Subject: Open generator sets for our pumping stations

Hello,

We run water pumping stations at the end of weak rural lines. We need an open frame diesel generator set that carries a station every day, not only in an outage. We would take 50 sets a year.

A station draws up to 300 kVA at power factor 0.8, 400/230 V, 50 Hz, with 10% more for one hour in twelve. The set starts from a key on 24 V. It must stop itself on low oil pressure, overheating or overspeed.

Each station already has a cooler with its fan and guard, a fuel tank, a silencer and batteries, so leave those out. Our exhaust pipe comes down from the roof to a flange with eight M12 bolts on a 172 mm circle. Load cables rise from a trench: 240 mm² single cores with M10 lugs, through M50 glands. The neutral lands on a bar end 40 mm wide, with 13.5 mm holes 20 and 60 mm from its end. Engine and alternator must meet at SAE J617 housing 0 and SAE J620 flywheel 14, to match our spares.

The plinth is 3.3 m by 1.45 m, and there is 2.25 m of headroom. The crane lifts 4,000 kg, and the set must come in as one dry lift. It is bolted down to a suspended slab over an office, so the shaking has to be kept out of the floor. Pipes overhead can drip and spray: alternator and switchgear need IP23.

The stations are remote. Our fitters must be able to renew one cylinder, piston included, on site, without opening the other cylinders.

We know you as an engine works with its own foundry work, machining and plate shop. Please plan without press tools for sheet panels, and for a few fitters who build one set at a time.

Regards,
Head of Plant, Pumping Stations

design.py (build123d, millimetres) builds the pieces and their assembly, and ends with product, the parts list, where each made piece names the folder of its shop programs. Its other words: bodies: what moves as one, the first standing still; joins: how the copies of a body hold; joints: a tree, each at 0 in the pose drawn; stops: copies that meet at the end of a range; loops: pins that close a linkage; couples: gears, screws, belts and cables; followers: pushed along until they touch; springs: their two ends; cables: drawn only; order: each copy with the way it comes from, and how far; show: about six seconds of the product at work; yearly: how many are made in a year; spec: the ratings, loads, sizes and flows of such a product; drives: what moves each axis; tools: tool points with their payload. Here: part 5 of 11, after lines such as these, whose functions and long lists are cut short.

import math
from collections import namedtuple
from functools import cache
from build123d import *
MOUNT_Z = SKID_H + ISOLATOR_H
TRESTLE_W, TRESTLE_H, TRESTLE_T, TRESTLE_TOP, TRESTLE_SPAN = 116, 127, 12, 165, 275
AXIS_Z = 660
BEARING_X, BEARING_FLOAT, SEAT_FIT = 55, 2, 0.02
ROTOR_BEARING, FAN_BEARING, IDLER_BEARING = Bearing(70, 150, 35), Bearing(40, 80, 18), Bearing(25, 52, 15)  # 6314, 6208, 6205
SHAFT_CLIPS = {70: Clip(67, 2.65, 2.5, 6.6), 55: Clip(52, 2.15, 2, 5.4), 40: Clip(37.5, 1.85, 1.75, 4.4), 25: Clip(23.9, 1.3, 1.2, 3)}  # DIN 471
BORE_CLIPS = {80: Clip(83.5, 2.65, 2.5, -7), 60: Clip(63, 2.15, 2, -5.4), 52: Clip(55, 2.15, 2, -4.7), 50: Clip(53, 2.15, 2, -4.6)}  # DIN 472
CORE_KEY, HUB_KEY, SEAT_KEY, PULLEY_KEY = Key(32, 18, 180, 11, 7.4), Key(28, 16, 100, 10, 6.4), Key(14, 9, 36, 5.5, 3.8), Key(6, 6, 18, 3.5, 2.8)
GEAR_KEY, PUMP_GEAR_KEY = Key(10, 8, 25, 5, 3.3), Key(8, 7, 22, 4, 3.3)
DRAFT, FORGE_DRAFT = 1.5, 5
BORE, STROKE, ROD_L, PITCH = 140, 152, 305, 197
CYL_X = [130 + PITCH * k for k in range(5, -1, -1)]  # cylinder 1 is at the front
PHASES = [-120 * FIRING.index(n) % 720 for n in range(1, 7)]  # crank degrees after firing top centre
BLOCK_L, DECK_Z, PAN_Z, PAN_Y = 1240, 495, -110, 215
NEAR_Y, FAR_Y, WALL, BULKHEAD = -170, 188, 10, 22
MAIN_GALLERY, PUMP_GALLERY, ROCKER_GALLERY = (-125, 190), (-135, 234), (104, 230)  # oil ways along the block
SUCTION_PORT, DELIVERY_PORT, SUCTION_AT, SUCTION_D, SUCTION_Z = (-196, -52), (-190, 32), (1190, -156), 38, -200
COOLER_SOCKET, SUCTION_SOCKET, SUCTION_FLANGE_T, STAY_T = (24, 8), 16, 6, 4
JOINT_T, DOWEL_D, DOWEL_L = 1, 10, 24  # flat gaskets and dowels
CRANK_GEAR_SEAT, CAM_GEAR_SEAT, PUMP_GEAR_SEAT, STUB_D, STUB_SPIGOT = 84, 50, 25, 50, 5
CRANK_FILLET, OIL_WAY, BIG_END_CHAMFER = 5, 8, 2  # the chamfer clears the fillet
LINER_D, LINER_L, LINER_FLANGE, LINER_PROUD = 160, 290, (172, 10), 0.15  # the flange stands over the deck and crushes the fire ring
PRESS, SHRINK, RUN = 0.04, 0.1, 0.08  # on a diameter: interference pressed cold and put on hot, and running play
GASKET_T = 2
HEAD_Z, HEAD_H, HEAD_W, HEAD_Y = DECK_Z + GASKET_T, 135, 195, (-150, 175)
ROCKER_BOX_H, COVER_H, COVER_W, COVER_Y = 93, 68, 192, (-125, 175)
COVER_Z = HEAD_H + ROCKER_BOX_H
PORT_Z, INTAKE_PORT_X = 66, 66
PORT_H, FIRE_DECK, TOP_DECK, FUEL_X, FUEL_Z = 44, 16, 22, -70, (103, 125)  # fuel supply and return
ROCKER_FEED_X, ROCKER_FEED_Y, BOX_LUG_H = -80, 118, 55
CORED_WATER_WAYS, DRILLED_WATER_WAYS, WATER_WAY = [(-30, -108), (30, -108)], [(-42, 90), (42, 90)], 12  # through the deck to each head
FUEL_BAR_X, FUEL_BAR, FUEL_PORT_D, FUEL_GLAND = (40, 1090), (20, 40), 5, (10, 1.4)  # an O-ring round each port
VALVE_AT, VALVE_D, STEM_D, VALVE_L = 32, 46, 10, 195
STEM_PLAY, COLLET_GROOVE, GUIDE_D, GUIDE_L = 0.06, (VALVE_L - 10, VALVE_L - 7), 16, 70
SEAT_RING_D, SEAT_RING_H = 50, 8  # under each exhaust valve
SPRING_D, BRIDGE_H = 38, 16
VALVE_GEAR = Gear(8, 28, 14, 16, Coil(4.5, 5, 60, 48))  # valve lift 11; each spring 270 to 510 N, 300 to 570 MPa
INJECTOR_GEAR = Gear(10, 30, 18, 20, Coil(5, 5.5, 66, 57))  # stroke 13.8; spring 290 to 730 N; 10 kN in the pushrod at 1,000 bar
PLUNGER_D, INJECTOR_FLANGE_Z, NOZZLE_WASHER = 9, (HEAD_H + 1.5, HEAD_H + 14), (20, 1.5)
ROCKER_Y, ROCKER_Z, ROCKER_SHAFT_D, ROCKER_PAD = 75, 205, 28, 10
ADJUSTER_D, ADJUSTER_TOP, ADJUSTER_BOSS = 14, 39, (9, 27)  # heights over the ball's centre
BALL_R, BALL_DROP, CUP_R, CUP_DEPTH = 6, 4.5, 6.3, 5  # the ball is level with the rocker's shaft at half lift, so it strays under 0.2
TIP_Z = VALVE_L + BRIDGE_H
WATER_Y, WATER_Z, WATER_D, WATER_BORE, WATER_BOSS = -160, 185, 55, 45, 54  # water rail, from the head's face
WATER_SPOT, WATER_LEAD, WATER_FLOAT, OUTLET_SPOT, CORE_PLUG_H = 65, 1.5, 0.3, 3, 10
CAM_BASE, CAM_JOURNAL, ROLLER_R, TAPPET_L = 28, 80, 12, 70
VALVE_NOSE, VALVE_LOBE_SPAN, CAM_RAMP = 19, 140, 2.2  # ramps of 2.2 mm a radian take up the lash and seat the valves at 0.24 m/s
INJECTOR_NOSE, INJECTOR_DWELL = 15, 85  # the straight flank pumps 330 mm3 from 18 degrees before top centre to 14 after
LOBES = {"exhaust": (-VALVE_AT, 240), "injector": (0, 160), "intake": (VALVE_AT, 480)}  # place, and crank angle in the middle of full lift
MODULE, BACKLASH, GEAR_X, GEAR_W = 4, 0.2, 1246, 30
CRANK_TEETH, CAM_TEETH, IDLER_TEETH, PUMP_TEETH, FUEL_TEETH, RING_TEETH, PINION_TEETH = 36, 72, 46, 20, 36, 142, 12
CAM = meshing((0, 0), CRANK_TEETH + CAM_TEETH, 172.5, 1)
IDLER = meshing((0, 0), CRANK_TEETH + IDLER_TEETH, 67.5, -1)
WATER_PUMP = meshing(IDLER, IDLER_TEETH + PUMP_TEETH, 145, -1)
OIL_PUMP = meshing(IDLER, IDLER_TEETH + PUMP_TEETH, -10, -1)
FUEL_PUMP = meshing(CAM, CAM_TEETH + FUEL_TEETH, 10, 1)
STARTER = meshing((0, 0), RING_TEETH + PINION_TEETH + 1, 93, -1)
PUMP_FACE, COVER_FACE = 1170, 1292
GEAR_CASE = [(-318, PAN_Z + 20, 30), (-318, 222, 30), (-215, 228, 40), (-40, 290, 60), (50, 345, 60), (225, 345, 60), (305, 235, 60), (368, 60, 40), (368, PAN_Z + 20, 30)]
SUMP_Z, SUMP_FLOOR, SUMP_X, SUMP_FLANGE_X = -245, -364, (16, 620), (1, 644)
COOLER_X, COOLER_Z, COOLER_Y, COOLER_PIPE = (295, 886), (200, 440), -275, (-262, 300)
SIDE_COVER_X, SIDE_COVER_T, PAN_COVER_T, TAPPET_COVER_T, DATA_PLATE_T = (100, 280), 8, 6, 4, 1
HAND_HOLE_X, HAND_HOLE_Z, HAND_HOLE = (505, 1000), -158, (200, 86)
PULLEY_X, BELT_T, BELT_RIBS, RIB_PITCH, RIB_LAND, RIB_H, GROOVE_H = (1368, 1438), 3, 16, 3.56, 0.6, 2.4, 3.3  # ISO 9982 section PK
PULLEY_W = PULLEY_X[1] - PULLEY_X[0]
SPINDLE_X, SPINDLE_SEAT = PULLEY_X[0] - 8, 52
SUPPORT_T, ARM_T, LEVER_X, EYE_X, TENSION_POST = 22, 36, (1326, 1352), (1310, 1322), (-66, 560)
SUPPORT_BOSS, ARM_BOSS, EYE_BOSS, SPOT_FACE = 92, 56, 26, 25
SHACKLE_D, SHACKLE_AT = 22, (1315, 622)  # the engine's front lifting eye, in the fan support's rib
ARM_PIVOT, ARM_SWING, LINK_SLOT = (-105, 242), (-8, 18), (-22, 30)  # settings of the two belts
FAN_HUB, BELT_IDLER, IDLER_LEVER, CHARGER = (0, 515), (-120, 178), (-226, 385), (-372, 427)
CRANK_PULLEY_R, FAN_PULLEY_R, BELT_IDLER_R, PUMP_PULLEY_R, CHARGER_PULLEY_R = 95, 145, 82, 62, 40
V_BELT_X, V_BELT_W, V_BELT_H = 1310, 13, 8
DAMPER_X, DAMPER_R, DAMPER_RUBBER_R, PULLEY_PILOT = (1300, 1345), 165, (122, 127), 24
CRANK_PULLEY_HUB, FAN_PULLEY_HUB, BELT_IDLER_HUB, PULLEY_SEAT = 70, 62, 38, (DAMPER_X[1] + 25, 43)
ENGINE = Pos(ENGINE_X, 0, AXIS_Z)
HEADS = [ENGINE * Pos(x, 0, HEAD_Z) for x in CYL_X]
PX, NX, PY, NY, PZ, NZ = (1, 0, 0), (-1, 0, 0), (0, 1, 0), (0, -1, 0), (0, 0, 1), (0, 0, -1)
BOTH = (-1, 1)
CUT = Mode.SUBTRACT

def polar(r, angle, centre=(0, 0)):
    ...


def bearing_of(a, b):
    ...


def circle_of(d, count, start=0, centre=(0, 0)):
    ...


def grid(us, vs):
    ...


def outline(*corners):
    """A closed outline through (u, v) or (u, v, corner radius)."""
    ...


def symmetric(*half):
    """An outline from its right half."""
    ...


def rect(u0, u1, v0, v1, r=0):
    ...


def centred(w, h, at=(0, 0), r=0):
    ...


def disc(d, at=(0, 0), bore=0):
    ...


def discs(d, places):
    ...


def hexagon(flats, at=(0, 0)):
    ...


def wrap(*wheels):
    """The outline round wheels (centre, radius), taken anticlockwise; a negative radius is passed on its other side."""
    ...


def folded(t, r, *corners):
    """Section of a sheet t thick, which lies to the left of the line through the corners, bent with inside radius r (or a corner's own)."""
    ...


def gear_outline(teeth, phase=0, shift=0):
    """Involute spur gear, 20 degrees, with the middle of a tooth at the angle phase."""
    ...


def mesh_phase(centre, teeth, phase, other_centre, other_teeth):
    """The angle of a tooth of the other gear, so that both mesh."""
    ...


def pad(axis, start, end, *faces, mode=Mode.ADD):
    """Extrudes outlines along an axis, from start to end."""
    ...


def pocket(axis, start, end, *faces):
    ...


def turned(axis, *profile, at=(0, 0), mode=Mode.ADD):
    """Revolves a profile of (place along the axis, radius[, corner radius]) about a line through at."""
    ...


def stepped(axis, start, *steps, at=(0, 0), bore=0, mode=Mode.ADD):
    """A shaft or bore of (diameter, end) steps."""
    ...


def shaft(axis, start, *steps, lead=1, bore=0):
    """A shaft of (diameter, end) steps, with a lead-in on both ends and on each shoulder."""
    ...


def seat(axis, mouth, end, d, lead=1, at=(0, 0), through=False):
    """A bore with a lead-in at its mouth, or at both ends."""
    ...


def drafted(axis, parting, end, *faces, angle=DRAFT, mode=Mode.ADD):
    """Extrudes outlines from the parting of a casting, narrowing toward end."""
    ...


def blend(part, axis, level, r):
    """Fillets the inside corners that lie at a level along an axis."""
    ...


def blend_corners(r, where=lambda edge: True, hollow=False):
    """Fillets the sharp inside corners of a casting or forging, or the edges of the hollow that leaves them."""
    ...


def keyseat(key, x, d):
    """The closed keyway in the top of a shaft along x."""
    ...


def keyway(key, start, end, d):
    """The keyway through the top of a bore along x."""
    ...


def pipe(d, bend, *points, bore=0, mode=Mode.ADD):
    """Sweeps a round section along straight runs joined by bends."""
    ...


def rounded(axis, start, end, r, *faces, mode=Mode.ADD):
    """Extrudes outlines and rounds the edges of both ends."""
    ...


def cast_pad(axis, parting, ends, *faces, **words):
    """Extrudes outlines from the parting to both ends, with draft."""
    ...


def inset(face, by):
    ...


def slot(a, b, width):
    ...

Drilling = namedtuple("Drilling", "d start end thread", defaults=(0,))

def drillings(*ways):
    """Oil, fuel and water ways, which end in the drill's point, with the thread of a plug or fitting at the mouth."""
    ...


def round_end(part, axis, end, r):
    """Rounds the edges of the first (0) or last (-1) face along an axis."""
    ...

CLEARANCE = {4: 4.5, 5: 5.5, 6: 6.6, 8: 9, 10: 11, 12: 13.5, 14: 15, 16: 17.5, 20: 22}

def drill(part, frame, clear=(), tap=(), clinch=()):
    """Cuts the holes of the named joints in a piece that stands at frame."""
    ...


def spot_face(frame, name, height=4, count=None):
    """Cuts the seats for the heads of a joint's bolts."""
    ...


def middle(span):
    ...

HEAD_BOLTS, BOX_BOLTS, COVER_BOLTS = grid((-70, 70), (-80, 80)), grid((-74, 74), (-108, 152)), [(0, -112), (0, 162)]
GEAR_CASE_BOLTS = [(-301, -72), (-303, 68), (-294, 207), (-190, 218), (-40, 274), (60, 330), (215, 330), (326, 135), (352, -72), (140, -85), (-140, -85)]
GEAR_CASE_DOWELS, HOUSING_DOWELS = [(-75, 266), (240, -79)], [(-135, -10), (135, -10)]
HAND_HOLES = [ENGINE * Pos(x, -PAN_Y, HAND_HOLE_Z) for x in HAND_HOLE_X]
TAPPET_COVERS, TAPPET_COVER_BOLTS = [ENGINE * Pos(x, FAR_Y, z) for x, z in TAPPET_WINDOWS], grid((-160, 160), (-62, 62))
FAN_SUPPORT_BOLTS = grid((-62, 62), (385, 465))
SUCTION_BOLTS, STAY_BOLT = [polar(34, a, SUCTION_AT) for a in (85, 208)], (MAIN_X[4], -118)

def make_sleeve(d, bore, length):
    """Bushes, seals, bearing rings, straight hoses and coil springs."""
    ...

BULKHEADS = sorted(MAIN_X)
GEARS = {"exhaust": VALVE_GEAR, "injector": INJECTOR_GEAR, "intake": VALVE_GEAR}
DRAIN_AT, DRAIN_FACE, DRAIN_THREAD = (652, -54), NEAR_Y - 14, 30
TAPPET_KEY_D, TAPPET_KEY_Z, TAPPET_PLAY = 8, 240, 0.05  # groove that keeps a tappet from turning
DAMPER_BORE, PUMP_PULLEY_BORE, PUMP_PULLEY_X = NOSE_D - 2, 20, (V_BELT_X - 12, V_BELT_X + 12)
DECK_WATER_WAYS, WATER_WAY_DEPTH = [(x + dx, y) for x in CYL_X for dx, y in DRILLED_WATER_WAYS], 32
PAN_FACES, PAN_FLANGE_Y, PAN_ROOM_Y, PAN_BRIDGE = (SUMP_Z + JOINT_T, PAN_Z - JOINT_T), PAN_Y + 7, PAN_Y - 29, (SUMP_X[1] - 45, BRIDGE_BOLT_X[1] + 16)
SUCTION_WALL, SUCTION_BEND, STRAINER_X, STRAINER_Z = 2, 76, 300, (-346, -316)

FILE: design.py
SUCTION_RUN = [(x, SUCTION_AT[1], z) for x, z in ((SUCTION_AT[0], PAN_Z + SUCTION_SOCKET - 1), (SUCTION_AT[0], SUCTION_Z), (STRAINER_X, SUCTION_Z), (STRAINER_X, STRAINER_Z[1]))]

def make_suction_tube():
    with BuildPart() as part:
        pipe(SUCTION_D, SUCTION_BEND, *SUCTION_RUN, bore=SUCTION_D - 2 * SUCTION_WALL)
    return part.part


def make_suction_flange():
    with BuildPart() as part:
        pad("Z", PAN_Z - SUCTION_FLANGE_T, PAN_Z, *[wrap((SUCTION_AT, 24), (at, 11)) for at in SUCTION_BOLTS])
        pocket("Z", PAN_Z - SUCTION_FLANGE_T, PAN_Z, disc(SUCTION_D + 0.2, SUCTION_AT))
        drill(part, ENGINE, ["suction flange"])
    return part.part


def make_suction_stay():
    (x, y), side = STAY_BOLT, SUCTION_AT[1] + SUCTION_D / 2
    with BuildPart() as part:
        pad("X", x - 12, x + 12, folded(STAY_T, STAY_T, (y + 11, PAN_Z), (side, PAN_Z), (side, SUCTION_Z - 12)))
        drill(part, ENGINE, ["suction stay"])
    return part.part


def make_strainer():
    (low, high), at = STRAINER_Z, (STRAINER_X, SUCTION_AT[1])
    box = rect(STRAINER_X - 100, STRAINER_X + 100, at[1] - 23, at[1] + 117, 22)
    with BuildPart() as part:
        pad("Z", low, high, box)
        pad("Z", high, high + 20, disc(SUCTION_D + 4, at))
        pocket("Z", low + 1, high - 1, inset(box, 1))
        stepped("Z", high - 1, (SUCTION_D - 2 * SUCTION_WALL, high), (SUCTION_D, high + 20), at=at, mode=CUT)
        pocket("Z", low, low + 1, *[centred(4, 100, (STRAINER_X + x, at[1] + 47)) for x in range(-80, 81, 10)])
    return part.part


SUMP_Y, SUMP_BOSS = PAN_Y - 23, 15
SUMP_PLUGS, SUMP_RETURN, SUMP_BOSS_Y = [(80, -335), (136, -322)], (192, -338), -SUMP_Y - 3


def sump_body(stock=0):
    (x0, x1), flange = SUMP_X, SUMP_Z - 11
    rounded("Y", -SUMP_Y, SUMP_Y, 10, outline((x0 + 12, SUMP_Z + 30, 12), (x0 + 14, SUMP_FLOOR, 18), (x1 - 40, SUMP_FLOOR, 18), (x1 - 30, SUMP_Z - 36, 30), (x1 - 6, SUMP_Z - 6, 12), (x1 - 6, SUMP_Z + 30, 12)))
    pocket("Z", SUMP_Z - 2, SUMP_Z + 30, rect(x0, x1, -PAN_Y, PAN_Y))
    pad("Z", flange, SUMP_Z + stock, rect(*SUMP_FLANGE_X, -PAN_FLANGE_Y, PAN_FLANGE_Y, 10))
    rounded("Y", 8 - SUMP_Y, SUMP_Y - 8, 4, outline((x0 + 20, SUMP_Z + 30, 6), (x0 + 22, SUMP_FLOOR + 8, 10), (x1 - 48, SUMP_FLOOR + 8, 10), (x1 - 36, SUMP_Z + 30, 6)), mode=CUT)
    pad("Y", SUMP_BOSS_Y - stock, SUMP_BOSS_Y + SUMP_BOSS, disc(56, SUMP_PLUGS[0]), disc(42, SUMP_PLUGS[1]), disc(32, SUMP_RETURN))
    blend_corners(2)


def make_sump():
    with BuildPart() as part:
        sump_body()
        pocket("Y", SUMP_BOSS_Y, SUMP_BOSS_Y + SUMP_BOSS, *discs(24, SUMP_PLUGS), disc(16, SUMP_RETURN))
        spot_face(ENGINE, "sump")
        drill(part, ENGINE, ["sump"])
    return part.part


def make_plug():
    """ISO 9974: the collar bears on the milled boss, and a ring in its groove seals."""
    with BuildPart() as part:
        stepped("Z", -14, (24, 0), (34, 3))
        pad("Z", 3, 12, hexagon(24))
        pocket("Z", 0, 1.5, disc(25, bore=24), disc(31, bore=30))
    return part.part


def make_hose_fitting(thread, length, reach=14):
    with BuildPart() as part:
        stepped("Z", -reach, (thread, 0), (thread * 1.15, length), bore=thread * 0.6)
        pad("Z", 0, 12, hexagon(thread * 1.35) - disc(thread))
    return part.part


DRAIN_REACH, DRAIN_RISE = 36, 62


def make_drain_elbow():
    run = [(0, 0, 0), (0, 0, DRAIN_REACH), (DRAIN_RISE, 0, DRAIN_REACH)]
    with BuildPart() as part:
        pad("Z", -14, 0, disc(DRAIN_THREAD))
        pad("Z", 0, 10, hexagon(41))
        pipe(DRAIN_THREAD + 2, 22, *run)
        pad("X", DRAIN_RISE - 30, DRAIN_RISE - 6, hexagon(41, (0, DRAIN_REACH)))  # union nut
        pipe(22, 22, (0, 0, -14), *run[1:], mode=CUT)
    return part.part


def make_cooling_jet():
    run = [(0, 0, -7), (0, 72, -14), (0, 72, 2)]
    with BuildPart() as part:
        stepped("Z", -14, (18, 0), (10, 12))
        pad("Z", -20, -14, hexagon(14))
        pipe(6, 9, *run)
        pipe(3, 9, *run, mode=CUT)
        pocket("Z", -10, 12, disc(5))
    return part.part


def make_data_plate():
    with BuildPart() as part:
        pad("Y", NEAR_Y - DATA_PLATE_T, NEAR_Y, rect(655, 915, 446, 488, 3))
    return part.part


def make_sender():
    with BuildPart() as part:
        stepped("Z", -12, (14, 0), (18, 28), (8, 38))
        pad("Z", 0, 10, hexagon(22))
    return part.part


def make_pan_cover():
    with BuildPart() as part:
        pad("Z", SUMP_Z - PAN_COVER_T, SUMP_Z, rect(SUMP_FLANGE_X[1] + 2, BLOCK_L, -PAN_Y - 7, PAN_Y + 7, 14))
        drill(part, ENGINE, ["pan cover"])
    return part.part


def make_hand_hole_cover():
    with BuildPart() as part:
        pad("Y", -PAN_COVER_T, 0, centred(*HAND_HOLE, r=14))
        drill(part, HAND_HOLES[0], ["hand hole"])
    return part.part


def make_side_cover():
    with BuildPart() as part:
        pad("Y", NEAR_Y - SIDE_COVER_T, NEAR_Y, rect(*SIDE_COVER_X, COOLER_Z[0] + 24, COOLER_Z[1], 10))
        drill(part, ENGINE, ["side cover"])
    return part.part


def make_tappet_cover():
    with BuildPart() as part:
        pad("Y", 0, TAPPET_COVER_T, centred(350, 150, r=16))
        drill(part, TAPPET_COVERS[0], ["tappet cover"])
    return part.part


# ================================================================ engine: heads and valve train
PUSH_ARM, PAD_RISE = CAM[0] - ROCKER_Y, TIP_Z + ROCKER_PAD - ROCKER_Z
VALVES = grid((-VALVE_AT, VALVE_AT), (-VALVE_AT, VALVE_AT))
EXHAUST_VALVES, INTAKE_VALVES = VALVES[:2], VALVES[2:]
WATER_RISER, WATER_RISER_D = (0, -137), 16
Train = namedtuple("Train", "cylinder kind gear x nose lift swing drop")


def lobe_outline(kind, nose, grow=0):
    """A lobe with its middle toward the angle nose; grown by the roller's radius, it is the path of the roller's centre."""
    top = CAM_BASE + GEARS[kind].lift
    if kind == "injector":
        crest, sides = ((0, 0), top), [(polar(top - INJECTOR_NOSE, nose + s * INJECTOR_DWELL / 2), INJECTOR_NOSE) for s in BOTH]
    else:
        crest, sides = (polar(top - VALVE_NOSE, nose), VALVE_NOSE), [(polar(CAM_RAMP, nose + s * (VALVE_LOBE_SPAN / 2 - 90)), CAM_BASE) for s in BOTH]
    return wrap(*[(centre, r + grow) for centre, r in (((0, 0), CAM_BASE), sides[0], crest, sides[1])])


def valve_train(cylinder, kind):
    """Where a lobe points, and how far its tappet is lifted, its rocker swung and its valves or plunger pressed down."""
    nose = 90 + (PHASES[cylinder] - LOBES[kind][1]) / 2
    lift = round((lobe_outline(kind, nose, ROLLER_R) & Edge.make_line((0, 0), (0, CAM_JOURNAL))).length - CAM_BASE - ROLLER_R, 4)
    return Train(cylinder + 1, kind, GEARS[kind], CYL_X[cylinder] + LOBES[kind][0], nose, lift, *rocked(lift))


def rocked(lift):
    swing = math.asin((lift - BALL_DROP) / math.hypot(PUSH_ARM, BALL_DROP)) + math.atan2(BALL_DROP, PUSH_ARM)
    return math.degrees(swing), ROCKER_Y * math.sin(swing) + PAD_RISE * (1 - math.cos(swing))


TRAINS = [valve_train(k, kind) for kind in ("exhaust", "intake", "injector") for k in range(6)]
VALVE_TRAINS, INJECTOR_TRAINS = TRAINS[:12], TRAINS[12:]
VALVE_PLACES = [ENGINE * Pos(t.x, s * VALVE_AT, HEAD_Z - t.drop) for t in VALVE_TRAINS for s in BOTH]
TAPPETS = [ENGINE * Pos(t.x, CAM[0], CAM[1] + CAM_BASE + ROLLER_R + t.lift) for t in TRAINS]
PUSHROD_SEAT, INJECTOR_SEAT = TAPPET_L - 15, INJECTOR_FLANGE_Z[1]
PUSHROD_L = HEAD_Z + ROCKER_Z - BALL_DROP - BALL_R + CUP_DEPTH - (CAM[1] + CAM_BASE + ROLLER_R + PUSHROD_SEAT)
PUSHROD_HOLES = grid([lobe[0] for lobe in LOBES.values()], CAM[:1])


def spring_seats(t):
    """Where the springs of a train stand: one round an injector, or one round each of two valves."""
    return [ENGINE * Pos(t.x, y, HEAD_Z + z) for y, z in ([(0, INJECTOR_SEAT)] if t.kind == "injector" else grid((-VALVE_AT, VALVE_AT), (HEAD_H,)))]


def stage(t):
    """0 on the base circle, 1 on a ramp or flank, 2 at full lift."""
    return (t.lift > 0) + (t.lift == t.gear.lift)


def springs(trains, at_stage):
    return [foot * make_spring(t.gear.coil, t.drop) for t in trains for foot in spring_seats(t) if stage(t) == at_stage]


def pushrod_slot():
    (left, y), _, (right, _) = PUSHROD_HOLES
    return wrap(((left, y), 12), ((0, y), 14), ((right, y), 12), ((0, y), 14))


def make_head_gasket():
    """A steel carrier, drawn clamped: its fire ring is crushed on the liner's flange, and a rubber bead is bonded in round each way for water and oil."""
    water, oil = CORED_WATER_WAYS + DRILLED_WATER_WAYS, (ROCKER_FEED_X, ROCKER_GALLERY[0])
    inlays = [disc(LINER_FLANGE[0] - 4), *discs(26, water), disc(16, oil), rect(-55, 55, 107, 157, 18)]
    with BuildPart() as part:
        pad("Z", -GASKET_T, 0, rect(-HEAD_W / 2, HEAD_W / 2, *HEAD_Y, 12))
        pocket("Z", -GASKET_T, LINER_PROUD - GASKET_T, disc(LINER_FLANGE[0] + 0.4))
        for z in (-GASKET_T, -0.4):
            pocket("Z", z, z + 0.4, *[inlay - inset(inlay, 0.5) for inlay in inlays])
        pocket("Z", -GASKET_T, 0, disc(BORE + 2), pushrod_slot(), *discs(CLEARANCE[20], HEAD_BOLTS), *discs(WATER_WAY, water), disc(OIL_WAY, oil))
    return part.part


def ports(wall=0, past=0):
    """Plans of the exhaust and the intake port, each over two valves."""
    near, far = HEAD_Y[0] - past, HEAD_Y[1] + past
    exhaust = outline((-52 - wall, 52 + wall, 14), (-52 - wall, -72, 20), (-24 - wall, -108, 20), (-24 - wall, near), (24 + wall, near), (24 + wall, -95 + wall, 20), (-19 + wall, -56 + wall, 10), (-19 + wall, 52 + wall, 14))
    intake = outline((19 - wall, -52 - wall, 14), (52 + wall, -52 - wall, 14), (52 + wall, 96 - wall, 8), (84 + wall, 110 - wall, 10), (84 + wall, far), (49 - wall, far), (49 - wall, 118 + wall, 6), (19 - wall, 96 + wall, 14))
    return exhaust, intake


THROAT_D, THROAT_TOP, VALVE_RECESS, INJECTOR_BORE = VALVE_D - 6.5, PORT_Z - 10, (VALVE_D + 1, 2.5), ((10.2, 30), (26.2, HEAD_H))
HEAD_WAYS = [Drilling(6, (ROCKER_FEED_X, ROCKER_FEED_Y, HEAD_H), (ROCKER_FEED_X, ROCKER_GALLERY[0], -1)), *[Drilling(FUEL_PORT_D, (FUEL_X, HEAD_Y[1], z), (0, 0, z)) for z in FUEL_Z]]  # oil and fuel
HEAD_THREADS = ["injector", "rocker box", "manifold", "aftercooler", "aftercooler tie", "fuel manifold", "thermostat"]


def port_cores(past):
    """Both ports with their valve throats, and the pushrods' slot."""
    with BuildPart() as cores:
        cast_pad("Z", PORT_Z, (PORT_Z - PORT_H / 2, PORT_Z + PORT_H / 2), *ports(past=past))
        drafted("Z", THROAT_TOP, -past, *discs(THROAT_D - 4, VALVES))
        cast_pad("Z", PORT_Z, (-past, HEAD_H + past), pushrod_slot(), angle=1)
    return cores.part


def head_jacket(past):
    """The water round ports, guides and injector; its core stands on the four water ways in the fire face."""
    roof = HEAD_H - TOP_DECK
    with BuildPart() as jacket:
        rounded("Z", FIRE_DECK, roof, 3, symmetric((28, -140, 8), (28, -120, 4), (88, -120, 12), (88, 108, 12)))
        pocket("Z", PORT_Z - PORT_H / 2 - 6, PORT_Z + PORT_H / 2 + 6, *ports(6))
        pocket("Z", 0, HEAD_H, *[slot((x, y), (1.5 * x, y), 38) for x, y in HEAD_BOLTS], disc(38), rect(-HEAD_W / 2, ROCKER_FEED_X + 9, 90, 125, 6))
        pocket("Z", 0, PORT_Z, *discs(51, VALVES))
        pocket("Z", PORT_Z, HEAD_H, *discs(30, VALVES))
        pocket("Z", roof - 6, HEAD_H, *[slot((x, y), (1.3 * x, 1.3 * y), 22) for x, y in BOX_BOLTS], slot((0, -30), (0, 30), 20))
        pocket("Z", PORT_Z + PORT_H / 2, HEAD_H, slot((0, 0), (FUEL_X, HEAD_Y[1]), 17))  # rib round the fuel ways
        drafted("Z", FIRE_DECK + 4, -past, *discs(22, CORED_WATER_WAYS), *discs(20, DRILLED_WATER_WAYS))
    return jacket.part


def head_body(stock=0):
    """As cast on its sides, which are milled."""
    cast_pad("Z", PORT_Z, (-stock, HEAD_H + stock), rect(-HEAD_W / 2 - 4.5, HEAD_W / 2 + 4.5, HEAD_Y[0] - 4.5, HEAD_Y[1] + 4.5, 22), angle=1)


def make_head():
    """The exhaust valves close on rings that are frozen in, the intake valves on induction-hardened seats."""
    (recess_d, recess), throat = VALVE_RECESS, THROAT_D / 2
    with BuildPart() as part:
        head_body()
        pad("Z", 0, HEAD_H, rect(-HEAD_W / 2, HEAD_W / 2, *HEAD_Y), mode=Mode.INTERSECT)
        add([port_cores(5), head_jacket(5)], mode=CUT)
        for at in VALVES:
            turned("Z", (0, 0), (0, recess_d / 2), (recess, recess_d / 2), (recess + recess_d / 2 - throat, throat), (THROAT_TOP, throat), (THROAT_TOP, GUIDE_D / 2), (HEAD_H, GUIDE_D / 2), (HEAD_H, 0), at=at, mode=CUT)
        stepped("Z", 0, *INJECTOR_BORE, mode=CUT)
        pocket("Z", HEAD_H - WATER_WAY_DEPTH, HEAD_H, disc(WATER_RISER_D, WATER_RISER))
        pocket("Z", 0, recess + SEAT_RING_H, *discs(SEAT_RING_D, EXHAUST_VALVES))
        drillings(*HEAD_WAYS)
        drill(part, HEADS[0], ["head"], HEAD_THREADS)
        drill(part, HEADS[-1], tap=["brace foot"])
    return part.part


def make_seat_ring():
    r, mouth, throat = (SEAT_RING_D + 2 * PRESS) / 2, VALVE_RECESS[0] / 2, THROAT_D / 2
    with BuildPart() as part:
        turned("Z", (0, mouth), (0, r), (SEAT_RING_H - 1, r), (SEAT_RING_H, r - 0.5), (SEAT_RING_H, throat), (mouth - throat, throat))
    return part.part


def make_valve_guide():
    with BuildPart() as part:
        shaft("Z", 0, (GUIDE_D + PRESS, GUIDE_L), bore=STEM_D)
    return part.part


STEM_R, VALVE_FACE = (STEM_D - STEM_PLAY) / 2, [(3, VALVE_D / 2), (6.5, VALVE_D / 2 - 3.5)]


def make_valve():
    with BuildPart() as part:
        turned("Z", (0, 0), (0, VALVE_D / 2), *VALVE_FACE, (11, STEM_R, 12), (VALVE_L - 0.5, STEM_R), (VALVE_L, STEM_R - 0.5), (VALVE_L, 0))
        pocket("Z", *COLLET_GROOVE, disc(STEM_D + 1, bore=STEM_D - 1.2))
    return part.part


RETAINER_Z = HEAD_H + VALVE_GEAR.coil.fitted


def make_spring(coil, drop):
    return make_sleeve(SPRING_D, SPRING_D - 2 * coil.wire, round(coil.fitted - drop, 3))


def make_spring_retainer():
    with BuildPart() as part:
        turned("Z", (-5, 6.5), (-5, 14), (0, 14), (0, SPRING_D / 2), (4, SPRING_D / 2), (8, 12), (8, 8.5))
    return part.part


def make_valve_collet():
    with BuildPart() as part:
        turned("Z", (-5, STEM_R), (-5, 6.5), (8, 8.5), (8, STEM_R), (5, STEM_R), (5, STEM_R - 0.5), (3, STEM_R - 0.5), (2, STEM_R))
        pocket("Z", -5, 8, rect(0, 10, -0.75, 0.75))
    return part.part


def make_valve_bridge():
    with BuildPart() as part:
        pad("X", -8, 8, symmetric((VALVE_AT + 9, -3, 1.5), (VALVE_AT + 9, 8, 3), (12, BRIDGE_H, 4)))
        pocket("Z", -3, 0, *discs(STEM_D + 0.2, grid((0,), (-VALVE_AT, VALVE_AT))))
    return part.part


def make_injector():
    """With its seals, drawn squeezed. The flange stays clear of the head, so both bolts press the copper washer on the bore's shoulder."""
    (_, shoulder), (bore, _) = INJECTOR_BORE
    with BuildPart() as part:
        stepped("Z", -1, (10, shoulder), (NOZZLE_WASHER[0], shoulder + NOZZLE_WASHER[1]), (26, INJECTOR_SEAT), (24, 180))
        pad("Z", *INJECTOR_FLANGE_Z, centred(22, 82, r=10), disc(SPRING_D))
        stepped("Z", 60, (PLUNGER_D + 0.05, 180), mode=CUT)
        for z in FUEL_Z:
            pocket("Z", z - 2.5, z + 2.5, disc(28, bore=20))
        for z in (FUEL_Z[0] - 6, middle(FUEL_Z), FUEL_Z[1] + 6):  # O-rings under, between and over the fuel grooves
            pocket("Z", z - 1.8, z + 1.8, disc(28, bore=22))
            turned("Z", (z - 1.5, 10.5), (z - 1.5, bore / 2, 1), (z + 1.5, bore / 2, 1), (z + 1.5, 10.5))
        drill(part, HEADS[0], ["injector"])
    return part.part


def make_injector_plunger():
    with BuildPart() as part:
        stepped("Z", 76, (PLUNGER_D, TIP_Z - 12), (24, INJECTOR_SEAT + INJECTOR_GEAR.coil.fitted), (SPRING_D, TIP_Z))
    return part.part


LOBE_W, CAM_JOURNAL_W, CAM_KEY = 20, BULKHEAD + 4, (GEAR_KEY, GEAR_X + GEAR_W / 2, CAM_GEAR_SEAT)


def camshaft_body(stock=0):
    journals = [step for x in BULKHEADS for step in ((48, x - CAM_JOURNAL_W / 2), (CAM_JOURNAL - RUN + 2 * stock, x + CAM_JOURNAL_W / 2))]
    shaft("X", journals[0][1], *journals[1:], (48, BLOCK_L + 0.2), (96, GEAR_X), (CAM_GEAR_SEAT + PRESS + 2 * stock, GEAR_X + GEAR_W), lead=0.5)


def make_camshaft():
    with BuildPart() as part:
        camshaft_body()
        pad("X", -LOBE_W / 2, LOBE_W / 2, *[lobe_outline(t.kind, t.nose).moved(Pos(0, 0, t.x)) for t in TRAINS])
        keyseat(*CAM_KEY)
    return part.part


def make_tappet(gear):
    r, cup = (gear.tappet_d - TAPPET_PLAY) / 2, gear.pushrod_d / 2 + CUP_R - BALL_R
    with BuildPart() as part:
        turned("Z", (-4, 0), (-4, r - 4), (2, r), (TAPPET_L, r), (TAPPET_L, cup), (PUSHROD_SEAT, cup, cup), (PUSHROD_SEAT, 0))
        pad("X", -gear.roller_w / 2, gear.roller_w / 2, disc(2 * ROLLER_R))
        pad("Z", 36, 56, disc(TAPPET_KEY_D - 0.2, (0, gear.tappet_d / 2)))  # guide key
    return part.part


def make_pushrod(gear):
    """A ball for the tappet's cup, and a cup for the ball of the adjusting screw."""
    r = gear.pushrod_d / 2
    with BuildPart() as part:
        turned("Z", (0, 0), (0, r, r), (PUSHROD_L - 0.5, r), (PUSHROD_L, r - 0.5), (PUSHROD_L, 0))
        with Locations((0, 0, PUSHROD_L - CUP_DEPTH + CUP_R)):
            Sphere(CUP_R, mode=CUT)
    return part.part


ROCKER_W, ROCKER_BORE = VALVE_AT - 0.2, ROCKER_SHAFT_D + 0.1


def rocker_body(stock=0):
    low, high = (z - BALL_DROP for z in ADJUSTER_BOSS)
    pad("X", -8, 8, outline((PUSH_ARM, high - 7), (0, 38, 30), (-ROCKER_Y, PAD_RISE + 7), (-ROCKER_Y, PAD_RISE - 3), (-15, 2), (15, -4), (PUSH_ARM, low + 6.5)))
    pad("X", -10, 10, disc(2 * ROCKER_PAD, (-ROCKER_Y, PAD_RISE)))
    pad("X", -ROCKER_W / 2 - stock, ROCKER_W / 2 + stock, disc(44))
    pad("Z", low, high, disc(ADJUSTER_D + 10, (0, PUSH_ARM)))
    blend_corners(1)


def make_rocker():
    with BuildPart() as part:
        rocker_body()
        pocket("X", -VALVE_AT, VALVE_AT, disc(ROCKER_BORE))
        pocket("Z", 0, 40, disc(ADJUSTER_D, (0, PUSH_ARM)), disc(2.5))  # the small hole lets oil run down the arms
    return part.part


def make_adjuster():
    with BuildPart() as part:
        Sphere(BALL_R)
        stepped("Z", 0, (10, BALL_R), (ADJUSTER_D, ADJUSTER_TOP))
        pad("Z", ADJUSTER_BOSS[1], ADJUSTER_BOSS[1] + 7, hexagon(19))  # lock nut, drawn up against the rocker
        pocket("Z", ADJUSTER_TOP - 3, ADJUSTER_TOP, centred(2 * ADJUSTER_D, 2))
    return part.part


ROCKER_SHAFT_X, ROCKER_OIL_WAY = (7 - COVER_W / 2, COVER_W / 2 - 1), (10, VALVE_AT + 5)


def make_rocker_shaft():
    rear, front = ROCKER_SHAFT_X
    with BuildPart() as part:
        shaft("X", rear, (ROCKER_SHAFT_D + PRESS, front), lead=0.5)
        stepped("X", rear, ROCKER_OIL_WAY, mode=CUT)  # the blind end of the box's bore shuts it
        pocket("Z", -ROCKER_SHAFT_D, 0, *discs(4, grid((ROCKER_FEED_X, -VALVE_AT, 0, VALVE_AT), (0,))))
    return part.part


def make_screw_plug(d):  # DIN 906
    with BuildPart() as part:
        pad("Z", -10, 0, disc(d))
        pocket("Z", -5, 0, hexagon(d / 2))
    return part.part


BOX_TOP, PEDESTAL_X, PEDESTAL_FLOOR = COVER_Z - JOINT_T, 1.5 * VALVE_AT, ROCKER_Z - 27
BOX_OIL_WAY = Drilling(6, (ROCKER_FEED_X, ROCKER_FEED_Y, HEAD_H), (ROCKER_FEED_X, ROCKER_Y - 3, ROCKER_Z - 10))
BOX_EARS, BOX_EAR_H, BOLT_RELIEF = grid((-76, 76), (COVER_Y[0] - 5,)), 15, (37, 14)


def rocker_bay():
    """Milled between the thrust faces of the rockers."""
    return centred(2 * PEDESTAL_X, 70, (0, ROCKER_Y), 11)


def rocker_box_body(stock=0):
    """Parted at the height of the water rail."""
    half, low, high, lugs, rib = COVER_W / 2, HEAD_H - stock, BOX_TOP + stock, HEAD_H + BOX_LUG_H + 2, -ROCKER_FEED_X - 10
    with BuildPart() as room:
        cast_pad("Z", WATER_Z, (low, high), rect(9 - half, half - 9, COVER_Y[0] + 9, COVER_Y[1] - 9, 6), angle=-DRAFT)
        cast_pad("Z", WATER_Z, (low, lugs), *[centred(38, 30 + 12 * (at[1] > 0), at, 8) for at in BOX_BOLTS], mode=CUT)
        cast_pad("Z", WATER_Z, (low, lugs), rect(-half, -rib, ROCKER_Y, 150), rect(rib, half, ROCKER_Y, 150), mode=CUT)  # ribs from the lugs to the pedestals; one carries the oil way
        cast_pad("Z", WATER_Z, (low, high), *discs(24, COVER_BOLTS), *[centred(50, 44, (s * (PEDESTAL_X + 22), ROCKER_Y), 6) for s in BOTH], mode=CUT)
    cast_pad("Z", WATER_Z, (low, high), rect(-half, half, *COVER_Y, 14))
    turned("X", (-WATER_BOSS - 3, 0), (-WATER_BOSS - 2, 36, 4), (WATER_BOSS + 2, 36, 4), (WATER_BOSS + 3, 0), at=(WATER_Y, WATER_Z))  # water rail boss
    cast_pad("Z", WATER_Z, (low, WATER_Z + 24), rect(-24, 24, HEAD_Y[0] - 1, COVER_Y[0] + 5, 8))
    drafted("Z", HEAD_H + BOX_EAR_H, low, *discs(26, BOX_EARS))
    add(room.part, mode=CUT)


def make_rocker_box():
    with BuildPart() as part:
        rocker_box_body()
        pocket("Z", PEDESTAL_FLOOR, COVER_Z, rocker_bay())
        pocket("Z", HEAD_H, HEAD_H + BOLT_RELIEF[1], *discs(BOLT_RELIEF[0], HEAD_BOLTS))
        pocket("X", ROCKER_SHAFT_X[0] - 1, COVER_W / 2, disc(ROCKER_SHAFT_D, (ROCKER_Y, ROCKER_Z)))
        for s in BOTH:
            pocket("X", s * WATER_BOSS, s * COVER_W / 2, disc(WATER_SPOT, (WATER_Y, WATER_Z)))
        seat("X", -WATER_BOSS, WATER_BOSS, WATER_D, WATER_LEAD, (WATER_Y, WATER_Z), through=True)
        pocket("Z", HEAD_H, WATER_Z - 5, disc(WATER_RISER_D, WATER_RISER))
        drillings(BOX_OIL_WAY)
        spot_face(HEADS[0], "rocker box", ROCKER_BOX_H, 4)
        drill(part, HEADS[0], ["rocker box"], ["rocker cover", "rocker shaft"])
    return part.part


def make_cover_gasket():
    half = COVER_W / 2
    with BuildPart() as part:
        pad("Z", BOX_TOP, COVER_Z, rect(-half, half, *COVER_Y, 16) - rect(8 - half, half - 8, COVER_Y[0] + 8, COVER_Y[1] - 8, 8), *discs(24, COVER_BOLTS))
        drill(part, HEADS[0], ["rocker cover"])
    return part.part


COVER_PARTING, COVER_LEDGE = 3, 12  # under and over the joint face
COVER_WALL, BREATHER_AT, BREATHER_D, BREATHER_COLLAR, BREATHER_SEAT, BREATHER_TOP = 6, (-22, -40), 36, 44, 14, COVER_H - 2


def cover_shape(wall, stock):
    """The outside of a rocker cover, or with a wall its room; a scallop at each end clears the bolt."""
    half, (near, far) = COVER_W / 2 - wall, (COVER_Y[0] + wall, COVER_Y[1] - wall)
    with BuildPart() as shape:
        drafted("Z", -COVER_PARTING, COVER_H - wall, rect(-half, half, near, far, 20 - wall))
        round_end(shape, "Z", -1, 16 - wall)
        with BuildPart(mode=CUT) as scallops:
            drafted("Z", COVER_H + 1, -COVER_LEDGE if wall else COVER_LEDGE, centred(58 + 2 * wall, 56 + 2 * wall, (0, COVER_Y[0]), 14 + wall))
            round_end(scallops, "Z", 0, 3)
            mirror(about=Plane.XZ.offset(-middle(COVER_Y)))
        fillet(shape.faces().sort_by(Axis.Z)[-1].edges().filter_by_position(Axis.X, -1, 1), 2.5)
        pocket("Z", -2 * COVER_PARTING, -stock, centred(2 * COVER_W, 4 * COVER_W))
    return shape.part


def cover_room(breather, stock):
    with BuildPart() as room:
        add(cover_shape(COVER_WALL, stock))
        if breather:
            drafted("Z", COVER_H, BREATHER_TOP - BREATHER_SEAT, disc(54, BREATHER_AT), angle=3, mode=CUT)
            blend_corners(3, lambda edge: math.dist(tuple(edge @ 0.5)[:2], BREATHER_AT) < BREATHER_COLLAR, hollow=True)
    return room.part


def cover_body(breather, stock=0):
    add(cover_shape(0, stock))
    add(cover_room(breather, stock), mode=CUT)


def rocker_cover(breather):
    frame = HEADS[0] * Pos(0, 0, COVER_Z)
    with BuildPart() as part:
        cover_body(breather)
        if breather:
            pocket("Z", BREATHER_TOP, COVER_H, disc(BREATHER_COLLAR + 1, BREATHER_AT))
            seat("Z", BREATHER_TOP, BREATHER_TOP - BREATHER_SEAT, BREATHER_D, at=BREATHER_AT)
        spot_face(frame, "rocker cover", count=2)
        drill(part, frame, ["rocker cover"])
    return part.part


def make_rocker_cover():
    return rocker_cover(False)


def make_breather_cover():
    return rocker_cover(True)


BREATHER_OUTLET, BREATHER_NIPPLE, BREATHER_CAN, BREATHER_H, BREATHER_FOOT = 84, 48, 54, 108, 100


def breather(inlet):
    """A can of wire mesh on a flared foot, with its outlet to the rear and an inlet of that length to the front."""
    spigot, collar, can, foot, top = (BREATHER_D + SHRINK) / 2, BREATHER_COLLAR / 2, BREATHER_CAN / 2, BREATHER_FOOT / 2, BREATHER_H
    with BuildPart() as part:
        turned("Z", (-BREATHER_SEAT, 0), (-BREATHER_SEAT, spigot), (0, spigot), (0, collar), (26, collar), (2.5, foot - 2), (2.5, foot), (5, foot), (28, can, 12), (36, can), (36, can + 3), (44, can + 3), (44, can), (top, can, 6), (top, 0))
        pad("X", -BREATHER_NIPPLE, inlet, disc(26, (0, BREATHER_OUTLET)))
        stepped("Z", -BREATHER_SEAT, (BREATHER_D - 4, 36), (BREATHER_CAN - 4, top - 5), mode=CUT)
        pocket("X", -BREATHER_NIPPLE, inlet, disc(22, (0, BREATHER_OUTLET)))
    return part.part


def make_breather():
    return breather(0)


def make_through_breather():
    return breather(BREATHER_NIPPLE)


# ================================================================ engine: gear train, pulleys and belts
CAM_PHASE = mesh_phase((0, 0), CRANK_TEETH, 0, CAM, CAM_TEETH)
IDLER_PHASE = mesh_phase((0, 0), CRANK_TEETH, 0, IDLER, IDLER_TEETH)
PUMP_PHASES = [mesh_phase(IDLER, IDLER_TEETH, IDLER_PHASE, at, PUMP_TEETH) for at in (WATER_PUMP, OIL_PUMP)]
FUEL_PHASE = mesh_phase(CAM, CAM_TEETH, CAM_PHASE, FUEL_PUMP, FUEL_TEETH)
PINION_PHASE = mesh_phase((0, 0), RING_TEETH, 0, STARTER, PINION_TEETH)
PUMP_TURNS = {at: phase % (360 / teeth) for at, phase, teeth in zip((WATER_PUMP, OIL_PUMP, FUEL_PUMP), (*PUMP_PHASES, FUEL_PHASE), (PUMP_TEETH, PUMP_TEETH, FUEL_TEETH))}


def shaft_at(at, x=0, turn=0):
    return ENGINE * Pos(x, *at) * Rot(turn, 0, 0)


def spur_gear(teeth, bore, key=None, phase=0):
    with BuildPart() as part:
        pad("X", 0, GEAR_W, gear_outline(teeth, phase))
        seat("X", 0, GEAR_W, bore, 0.5)
        if key:
            keyway(key, 0, GEAR_W, bore)
    return part.part


def make_crank_gear():
    return spur_gear(CRANK_TEETH, CRANK_GEAR_SEAT, GEAR_KEY)


def make_cam_gear():
    return spur_gear(CAM_TEETH, CAM_GEAR_SEAT, GEAR_KEY, CAM_PHASE)


def make_idler_gear():
    return spur_gear(IDLER_TEETH, STUB_D + 5)


def make_pump_gear():
    return spur_gear(PUMP_TEETH, PUMP_GEAR_SEAT, PUMP_GEAR_KEY)


def make_fuel_pump_gear():
    return spur_gear(FUEL_TEETH, PUMP_GEAR_SEAT, PUMP_GEAR_KEY)


def make_idler_stub():
    with BuildPart() as part:
        shaft("X", BLOCK_L - STUB_SPIGOT, (STUB_D - RUN, GEAR_X + GEAR_W + 0.2), (66, GEAR_X + GEAR_W + 5), lead=0.5, bore=CLEARANCE[16])
        pocket("X", BLOCK_L + 28, COVER_FACE, disc(36))
        pocket("Z", 0, STUB_D, disc(4, (GEAR_X + GEAR_W / 2, 0)))  # oil comes along the bolt
    return part.part


def make_idler_washer():
    return make_sleeve(70, STUB_D, GEAR_X - BLOCK_L - 0.1)


COVER_FOOT, COVER_BACK, CAM_THRUST_X = MOUNT_Z + TRESTLE_H - AXIS_Z, BLOCK_L + JOINT_T, GEAR_X + GEAR_W + 0.3
COVER_SEALS = ((100, (0, 0)), (40, WATER_PUMP))


def gear_case_bosses():
    return discs(26, GEAR_CASE_BOLTS) + discs(21, GEAR_CASE_DOWELS)


def gear_cover_body(stock=0):
    foot, back, case = COVER_FOOT, COVER_BACK - stock, outline(*GEAR_CASE)
    with BuildPart() as shell:
        pad("X", back, COVER_FACE - 1, case)
        round_end(shell, "X", -1, 8)
    add(shell.part)
    pad("X", back, BLOCK_L + 16, symmetric((150, foot), (PAN_Y, foot + 40, 20), (PAN_Y, PAN_Z + 28)))  # apron
    pad("Z", foot - stock, foot + 23, outline((back, -150), (BLOCK_L + 155, -150, 12), (BLOCK_L + 155, 150, 12), (back, 150)))
    for y in (-150, -7, 136):
        pad("Y", y, y + 14, outline((BLOCK_L + 10, foot + 10), (BLOCK_L + 95, foot + 10), (BLOCK_L + 95, foot + 25), (COVER_FACE, foot + 55, 20), (COVER_FACE - 10, PAN_Z + 25), (BLOCK_L + 10, PAN_Z + 25)))
    rounded("X", back - 20, COVER_FACE - WALL, 3, inset(case, WALL), mode=CUT)
    pad("X", back, COVER_FACE - 4, *gear_case_bosses())
    pad("X", COVER_FACE - 9, COVER_FACE + stock, *discs(26, GEAR_CASE_BOLTS), *[disc(d + 24, at) for d, at in COVER_SEALS], arm_base(*ARM_SWING))
    pad("X", CAM_THRUST_X - stock, COVER_FACE - 2, disc(46, CAM))  # thrust pad of the camshaft
    pad("X", COVER_FACE - 38, COVER_FACE - 2, disc(30, ARM_PIVOT))  # keeps the pivot's thread out of the oil


def make_gear_cover():
    with BuildPart() as part:
        gear_cover_body()
        for d, at in COVER_SEALS:
            seat("X", COVER_FACE, COVER_FACE - WALL, d, at=at)
        pocket("X", COVER_BACK, COVER_BACK + DOWEL_L / 2 + 2, *discs(DOWEL_D + 0.02, GEAR_CASE_DOWELS))
        spot_face(ENGINE, "trestle")
        drill(part, ENGINE, ["gear cover", "trestle"], ["idler arm"])
    return part.part


def make_gear_cover_gasket():
    case = outline(*GEAR_CASE)
    with BuildPart() as part:
        pad("X", BLOCK_L, COVER_BACK, case, rect(2 - PAN_Y, PAN_Y - 2, PAN_Z - 30, PAN_Z + 28, 4))
        pocket("X", BLOCK_L, COVER_BACK, inset(case, WALL))
        pad("X", BLOCK_L, COVER_BACK, *gear_case_bosses())
        pocket("X", BLOCK_L, COVER_BACK, *discs(DOWEL_D + 0.5, GEAR_CASE_DOWELS))
        drill(part, ENGINE, ["gear cover"])
    return part.part

def damper_recess():
    x0 = DAMPER_X[0]
    turned("X", (x0 - 5, 59), (x0 + 25, 66, 6), (x0 + 25, 105, 6), (x0 - 5, 111), mode=CUT)


def make_damper_hub():
    with BuildPart() as part:
        pad("X", *DAMPER_X, disc(2 * DAMPER_RUBBER_R[0]))
        damper_recess()
        seat("X", *DAMPER_X, DAMPER_BORE, 0.4, through=True)
        keyway(SEAT_KEY, *DAMPER_X, DAMPER_BORE)
    return part.part


def make_damper_rubber():
    with BuildPart() as part:
        pad("X", *DAMPER_X, disc(2 * DAMPER_RUBBER_R[1], bore=2 * DAMPER_RUBBER_R[0]))
    return part.part


def make_damper_ring():
    (x0, x1), bore = DAMPER_X, DAMPER_RUBBER_R[1]
    with BuildPart() as part:
        turned("X", (x0, bore), (x0, DAMPER_R - 3), (x0 + 3, DAMPER_R), (x1 - 3, DAMPER_R), (x1, DAMPER_R - 3), (x1, bore))
    return part.part


def rib_places(centre):
    return [centre + RIB_PITCH * (k - (BELT_RIBS - 1) / 2) for k in range(BELT_RIBS)]


def ribs(centre, r, depth=GROOVE_H):
    """Corners of the PK grooves, 40 degrees, in a rim of radius r."""
    top = (RIB_PITCH - RIB_LAND) / 2
    floor = top - depth * math.tan(math.radians(20))
    return [corner for x in rib_places(centre) for corner in ((x - top, r), (x - floor, r - depth), (x + floor, r - depth), (x + top, r))]


def pulley_dish():
    x, r = PULLEY_SEAT
    turned("X", (PULLEY_X[1] + 5, 0), (PULLEY_X[1] + 5, CRANK_PULLEY_R - 14), (PULLEY_X[0] + 14, CRANK_PULLEY_R - 18, 8), (x + 2, r), (x + 2, 0), mode=CUT)


def make_crank_pulley():
    x0, x1, r, back, pilot = *PULLEY_X, CRANK_PULLEY_R, DAMPER_X[1], (PULLEY_PILOT - 0.1) / 2
    with BuildPart() as part:
        turned("X", (back - 4, 0), (back - 4, pilot - 1), (back - 3, pilot), (back, pilot), (back, CRANK_PULLEY_HUB), (x0, CRANK_PULLEY_HUB), (x0, r), *ribs(middle(PULLEY_X), r), (x1 - 1, r), (x1, r - 1), (x1, 0))
        pulley_dish()
        pocket("X", PULLEY_SEAT[0], x1, disc(2 * PULLEY_SEAT[1]))
        drill(part, ENGINE, ["crank pulley"])
    return part.part


def bearing_span(bearing):
    """Where the two bearings of a pulley begin and end: side by side under the middle of the belt."""
    return PULLEY_W / 2 - bearing.width, PULLEY_W / 2 + bearing.width


def pulley_recess(r, hub):
    turned("X", (PULLEY_W + 5, r - 12), (14, r - 14, 6), (14, hub + 2, 6), (PULLEY_W + 5, hub), mode=CUT)


def idle_pulley(r, hub, bearing, grooves=()):
    """A pulley whose bearings lie between a shoulder and a circlip."""
    (first, last), clip = bearing_span(bearing), BORE_CLIPS[bearing.d]
    turned("X", (0, bearing.d / 2 - 4), (0, r - 1), (1, r), *grooves, (PULLEY_W - 1, r), (PULLEY_W, r - 1), (PULLEY_W, bearing.d / 2 - 4))
    pulley_recess(r, hub)
    seat("X", PULLEY_W, first, bearing.d - SEAT_FIT)
    pocket("X", last, last + clip.width, disc(clip.groove))


def make_fan_pulley():
    with BuildPart() as part:
        idle_pulley(FAN_PULLEY_R, FAN_PULLEY_HUB, FAN_BEARING, ribs(PULLEY_W / 2, FAN_PULLEY_R))
        pocket("X", PULLEY_W - 20, PULLEY_W, *discs(8, circle_of(104, 6, 30)))  # M8 for the cooler's fan
    return part.part


def make_belt_idler():
    with BuildPart() as part:
        idle_pulley(BELT_IDLER_R, BELT_IDLER_HUB, IDLER_BEARING)
    return part.part


def spindle(bearing):
    d, collar, (first, last), clip = bearing.bore, SPINDLE_X - PULLEY_X[0], bearing_span(bearing), SHAFT_CLIPS[bearing.bore]
    with BuildPart() as part:
        shaft("X", collar - SPINDLE_SEAT, (d + PRESS, collar), (d + 7, first), (d + SEAT_FIT / 2, last + 7), lead=0.5)
        pocket("X", last, last + clip.width, disc(d + 1, bore=clip.groove))
    return part.part


def make_fan_spindle():
    return spindle(FAN_BEARING)


def make_idler_spindle():
    return spindle(IDLER_BEARING)


def support_plate():
    return symmetric((88, 362, 14), (88, 600, 30), (50, 668, 20))


def fan_support_body(part, stock=0):
    drafted("X", BLOCK_L, BLOCK_L + SUPPORT_T + 2, support_plate())
    drafted("X", BLOCK_L, SPINDLE_X + stock, disc(SUPPORT_BOSS, FAN_HUB), angle=4)
    drafted("X", BLOCK_L, SPINDLE_X - 12, wrap(((0, 385), 10), ((0, 648), 10)))
    drafted("X", BLOCK_L, EYE_X[0] + stock, disc(EYE_BOSS, TENSION_POST))
    blend(part, "X", BLOCK_L + SUPPORT_T + 2, 4)
    blend_corners(3)


def make_fan_support():
    with BuildPart() as part:
        fan_support_body(part)
        pocket("X", BLOCK_L + SUPPORT_T, BLOCK_L + SUPPORT_T + 2, *discs(SPOT_FACE, FAN_SUPPORT_BOLTS))
        pocket("X", BLOCK_L, BLOCK_L + SUPPORT_T + 2, *discs(CLEARANCE[6], [(-34, 425), (34, 625)]))  # tooling holes
        seat("X", SPINDLE_X, BLOCK_L, FAN_BEARING.bore, 0.5, FAN_HUB)
        pocket("Y", -SUPPORT_T, SUPPORT_T, disc(SHACKLE_D, SHACKLE_AT))
        drill(part, ENGINE, ["fan support"], ["post eye"])
    return part.part


def arm_base(*swings):
    """The face on which the idler arm lies, at these settings."""
    reach, way = math.dist(ARM_PIVOT, BELT_IDLER), bearing_of(ARM_PIVOT, BELT_IDLER)
    return wrap((ARM_PIVOT, 21), *[(polar(reach, way + swing, ARM_PIVOT), 32) for swing in swings or (0,)])


def idler_arm_body(stock=0):
    parting = LEVER_X[0]
    drafted("X", parting, COVER_FACE - stock, arm_base())
    drafted("X", parting, COVER_FACE + ARM_T + 2, arm_base())
    drafted("X", parting, SPINDLE_X + stock, disc(ARM_BOSS, BELT_IDLER))
    drafted("X", *LEVER_X, wrap((BELT_IDLER, 22), (IDLER_LEVER, 16)))  # tensioning lever
    blend_corners(3, lambda edge: (edge @ 0.5).X > COVER_FACE + ARM_T + 3)
    drafted("X", parting, EYE_X[1] - stock, disc(EYE_BOSS, IDLER_LEVER), angle=5)


def make_idler_arm():
    with BuildPart() as part:
        idler_arm_body()
        spot_face(ENGINE, "idler arm")
        drill(part, ENGINE, ["idler arm"])
        seat("X", SPINDLE_X, COVER_FACE, IDLER_BEARING.bore, 0.5, BELT_IDLER)
        pocket("X", EYE_X[1], LEVER_X[1], disc(10, IDLER_LEVER))
    return part.part


TURNBUCKLE_L, EYE_SHANK = 130, 100


def make_turnbuckle():
    with BuildPart() as part:
        pad("Z", -TURNBUCKLE_L / 2, TURNBUCKLE_L / 2, hexagon(17))
        stepped("Z", -TURNBUCKLE_L / 2, (10, 18 - TURNBUCKLE_L / 2), (12, TURNBUCKLE_L / 2 - 18), (10, TURNBUCKLE_L / 2), mode=CUT)
    return part.part


def make_turnbuckle_eye():
    half = (EYE_X[1] - EYE_X[0]) / 2
    with BuildPart() as part:
        pad("X", -half, half, disc(22))
        pad("Z", 0, EYE_SHANK, disc(10))
        pocket("X", -half, half, disc(10.2))
    return part.part


def make_fan_belt():
    half, r = BELT_RIBS * RIB_PITCH / 2, CRANK_PULLEY_R
    path = wrap(((0, 0), r), (FAN_HUB, FAN_PULLEY_R), (BELT_IDLER, -BELT_T - BELT_IDLER_R)).outer_wire().moved(Plane.YZ.location)
    section = outline((-half, r), *ribs(0, r, RIB_H), (half, r), (half, r + BELT_T), (-half, r + BELT_T)).moved(Plane((0, 0, 0), x_dir=PX, z_dir=PY).location)
    with BuildPart() as part:
        sweep(section, path)
    return part.part


def v_groove(r, depth=12):
    """Corners of an A-section groove, 38 degrees, in a rim of radius r."""
    floor = V_BELT_W / 2 - depth * math.tan(math.radians(19))
    return (V_BELT_X - V_BELT_W / 2, r), (V_BELT_X - floor, r - depth), (V_BELT_X + floor, r - depth), (V_BELT_X + V_BELT_W / 2, r)
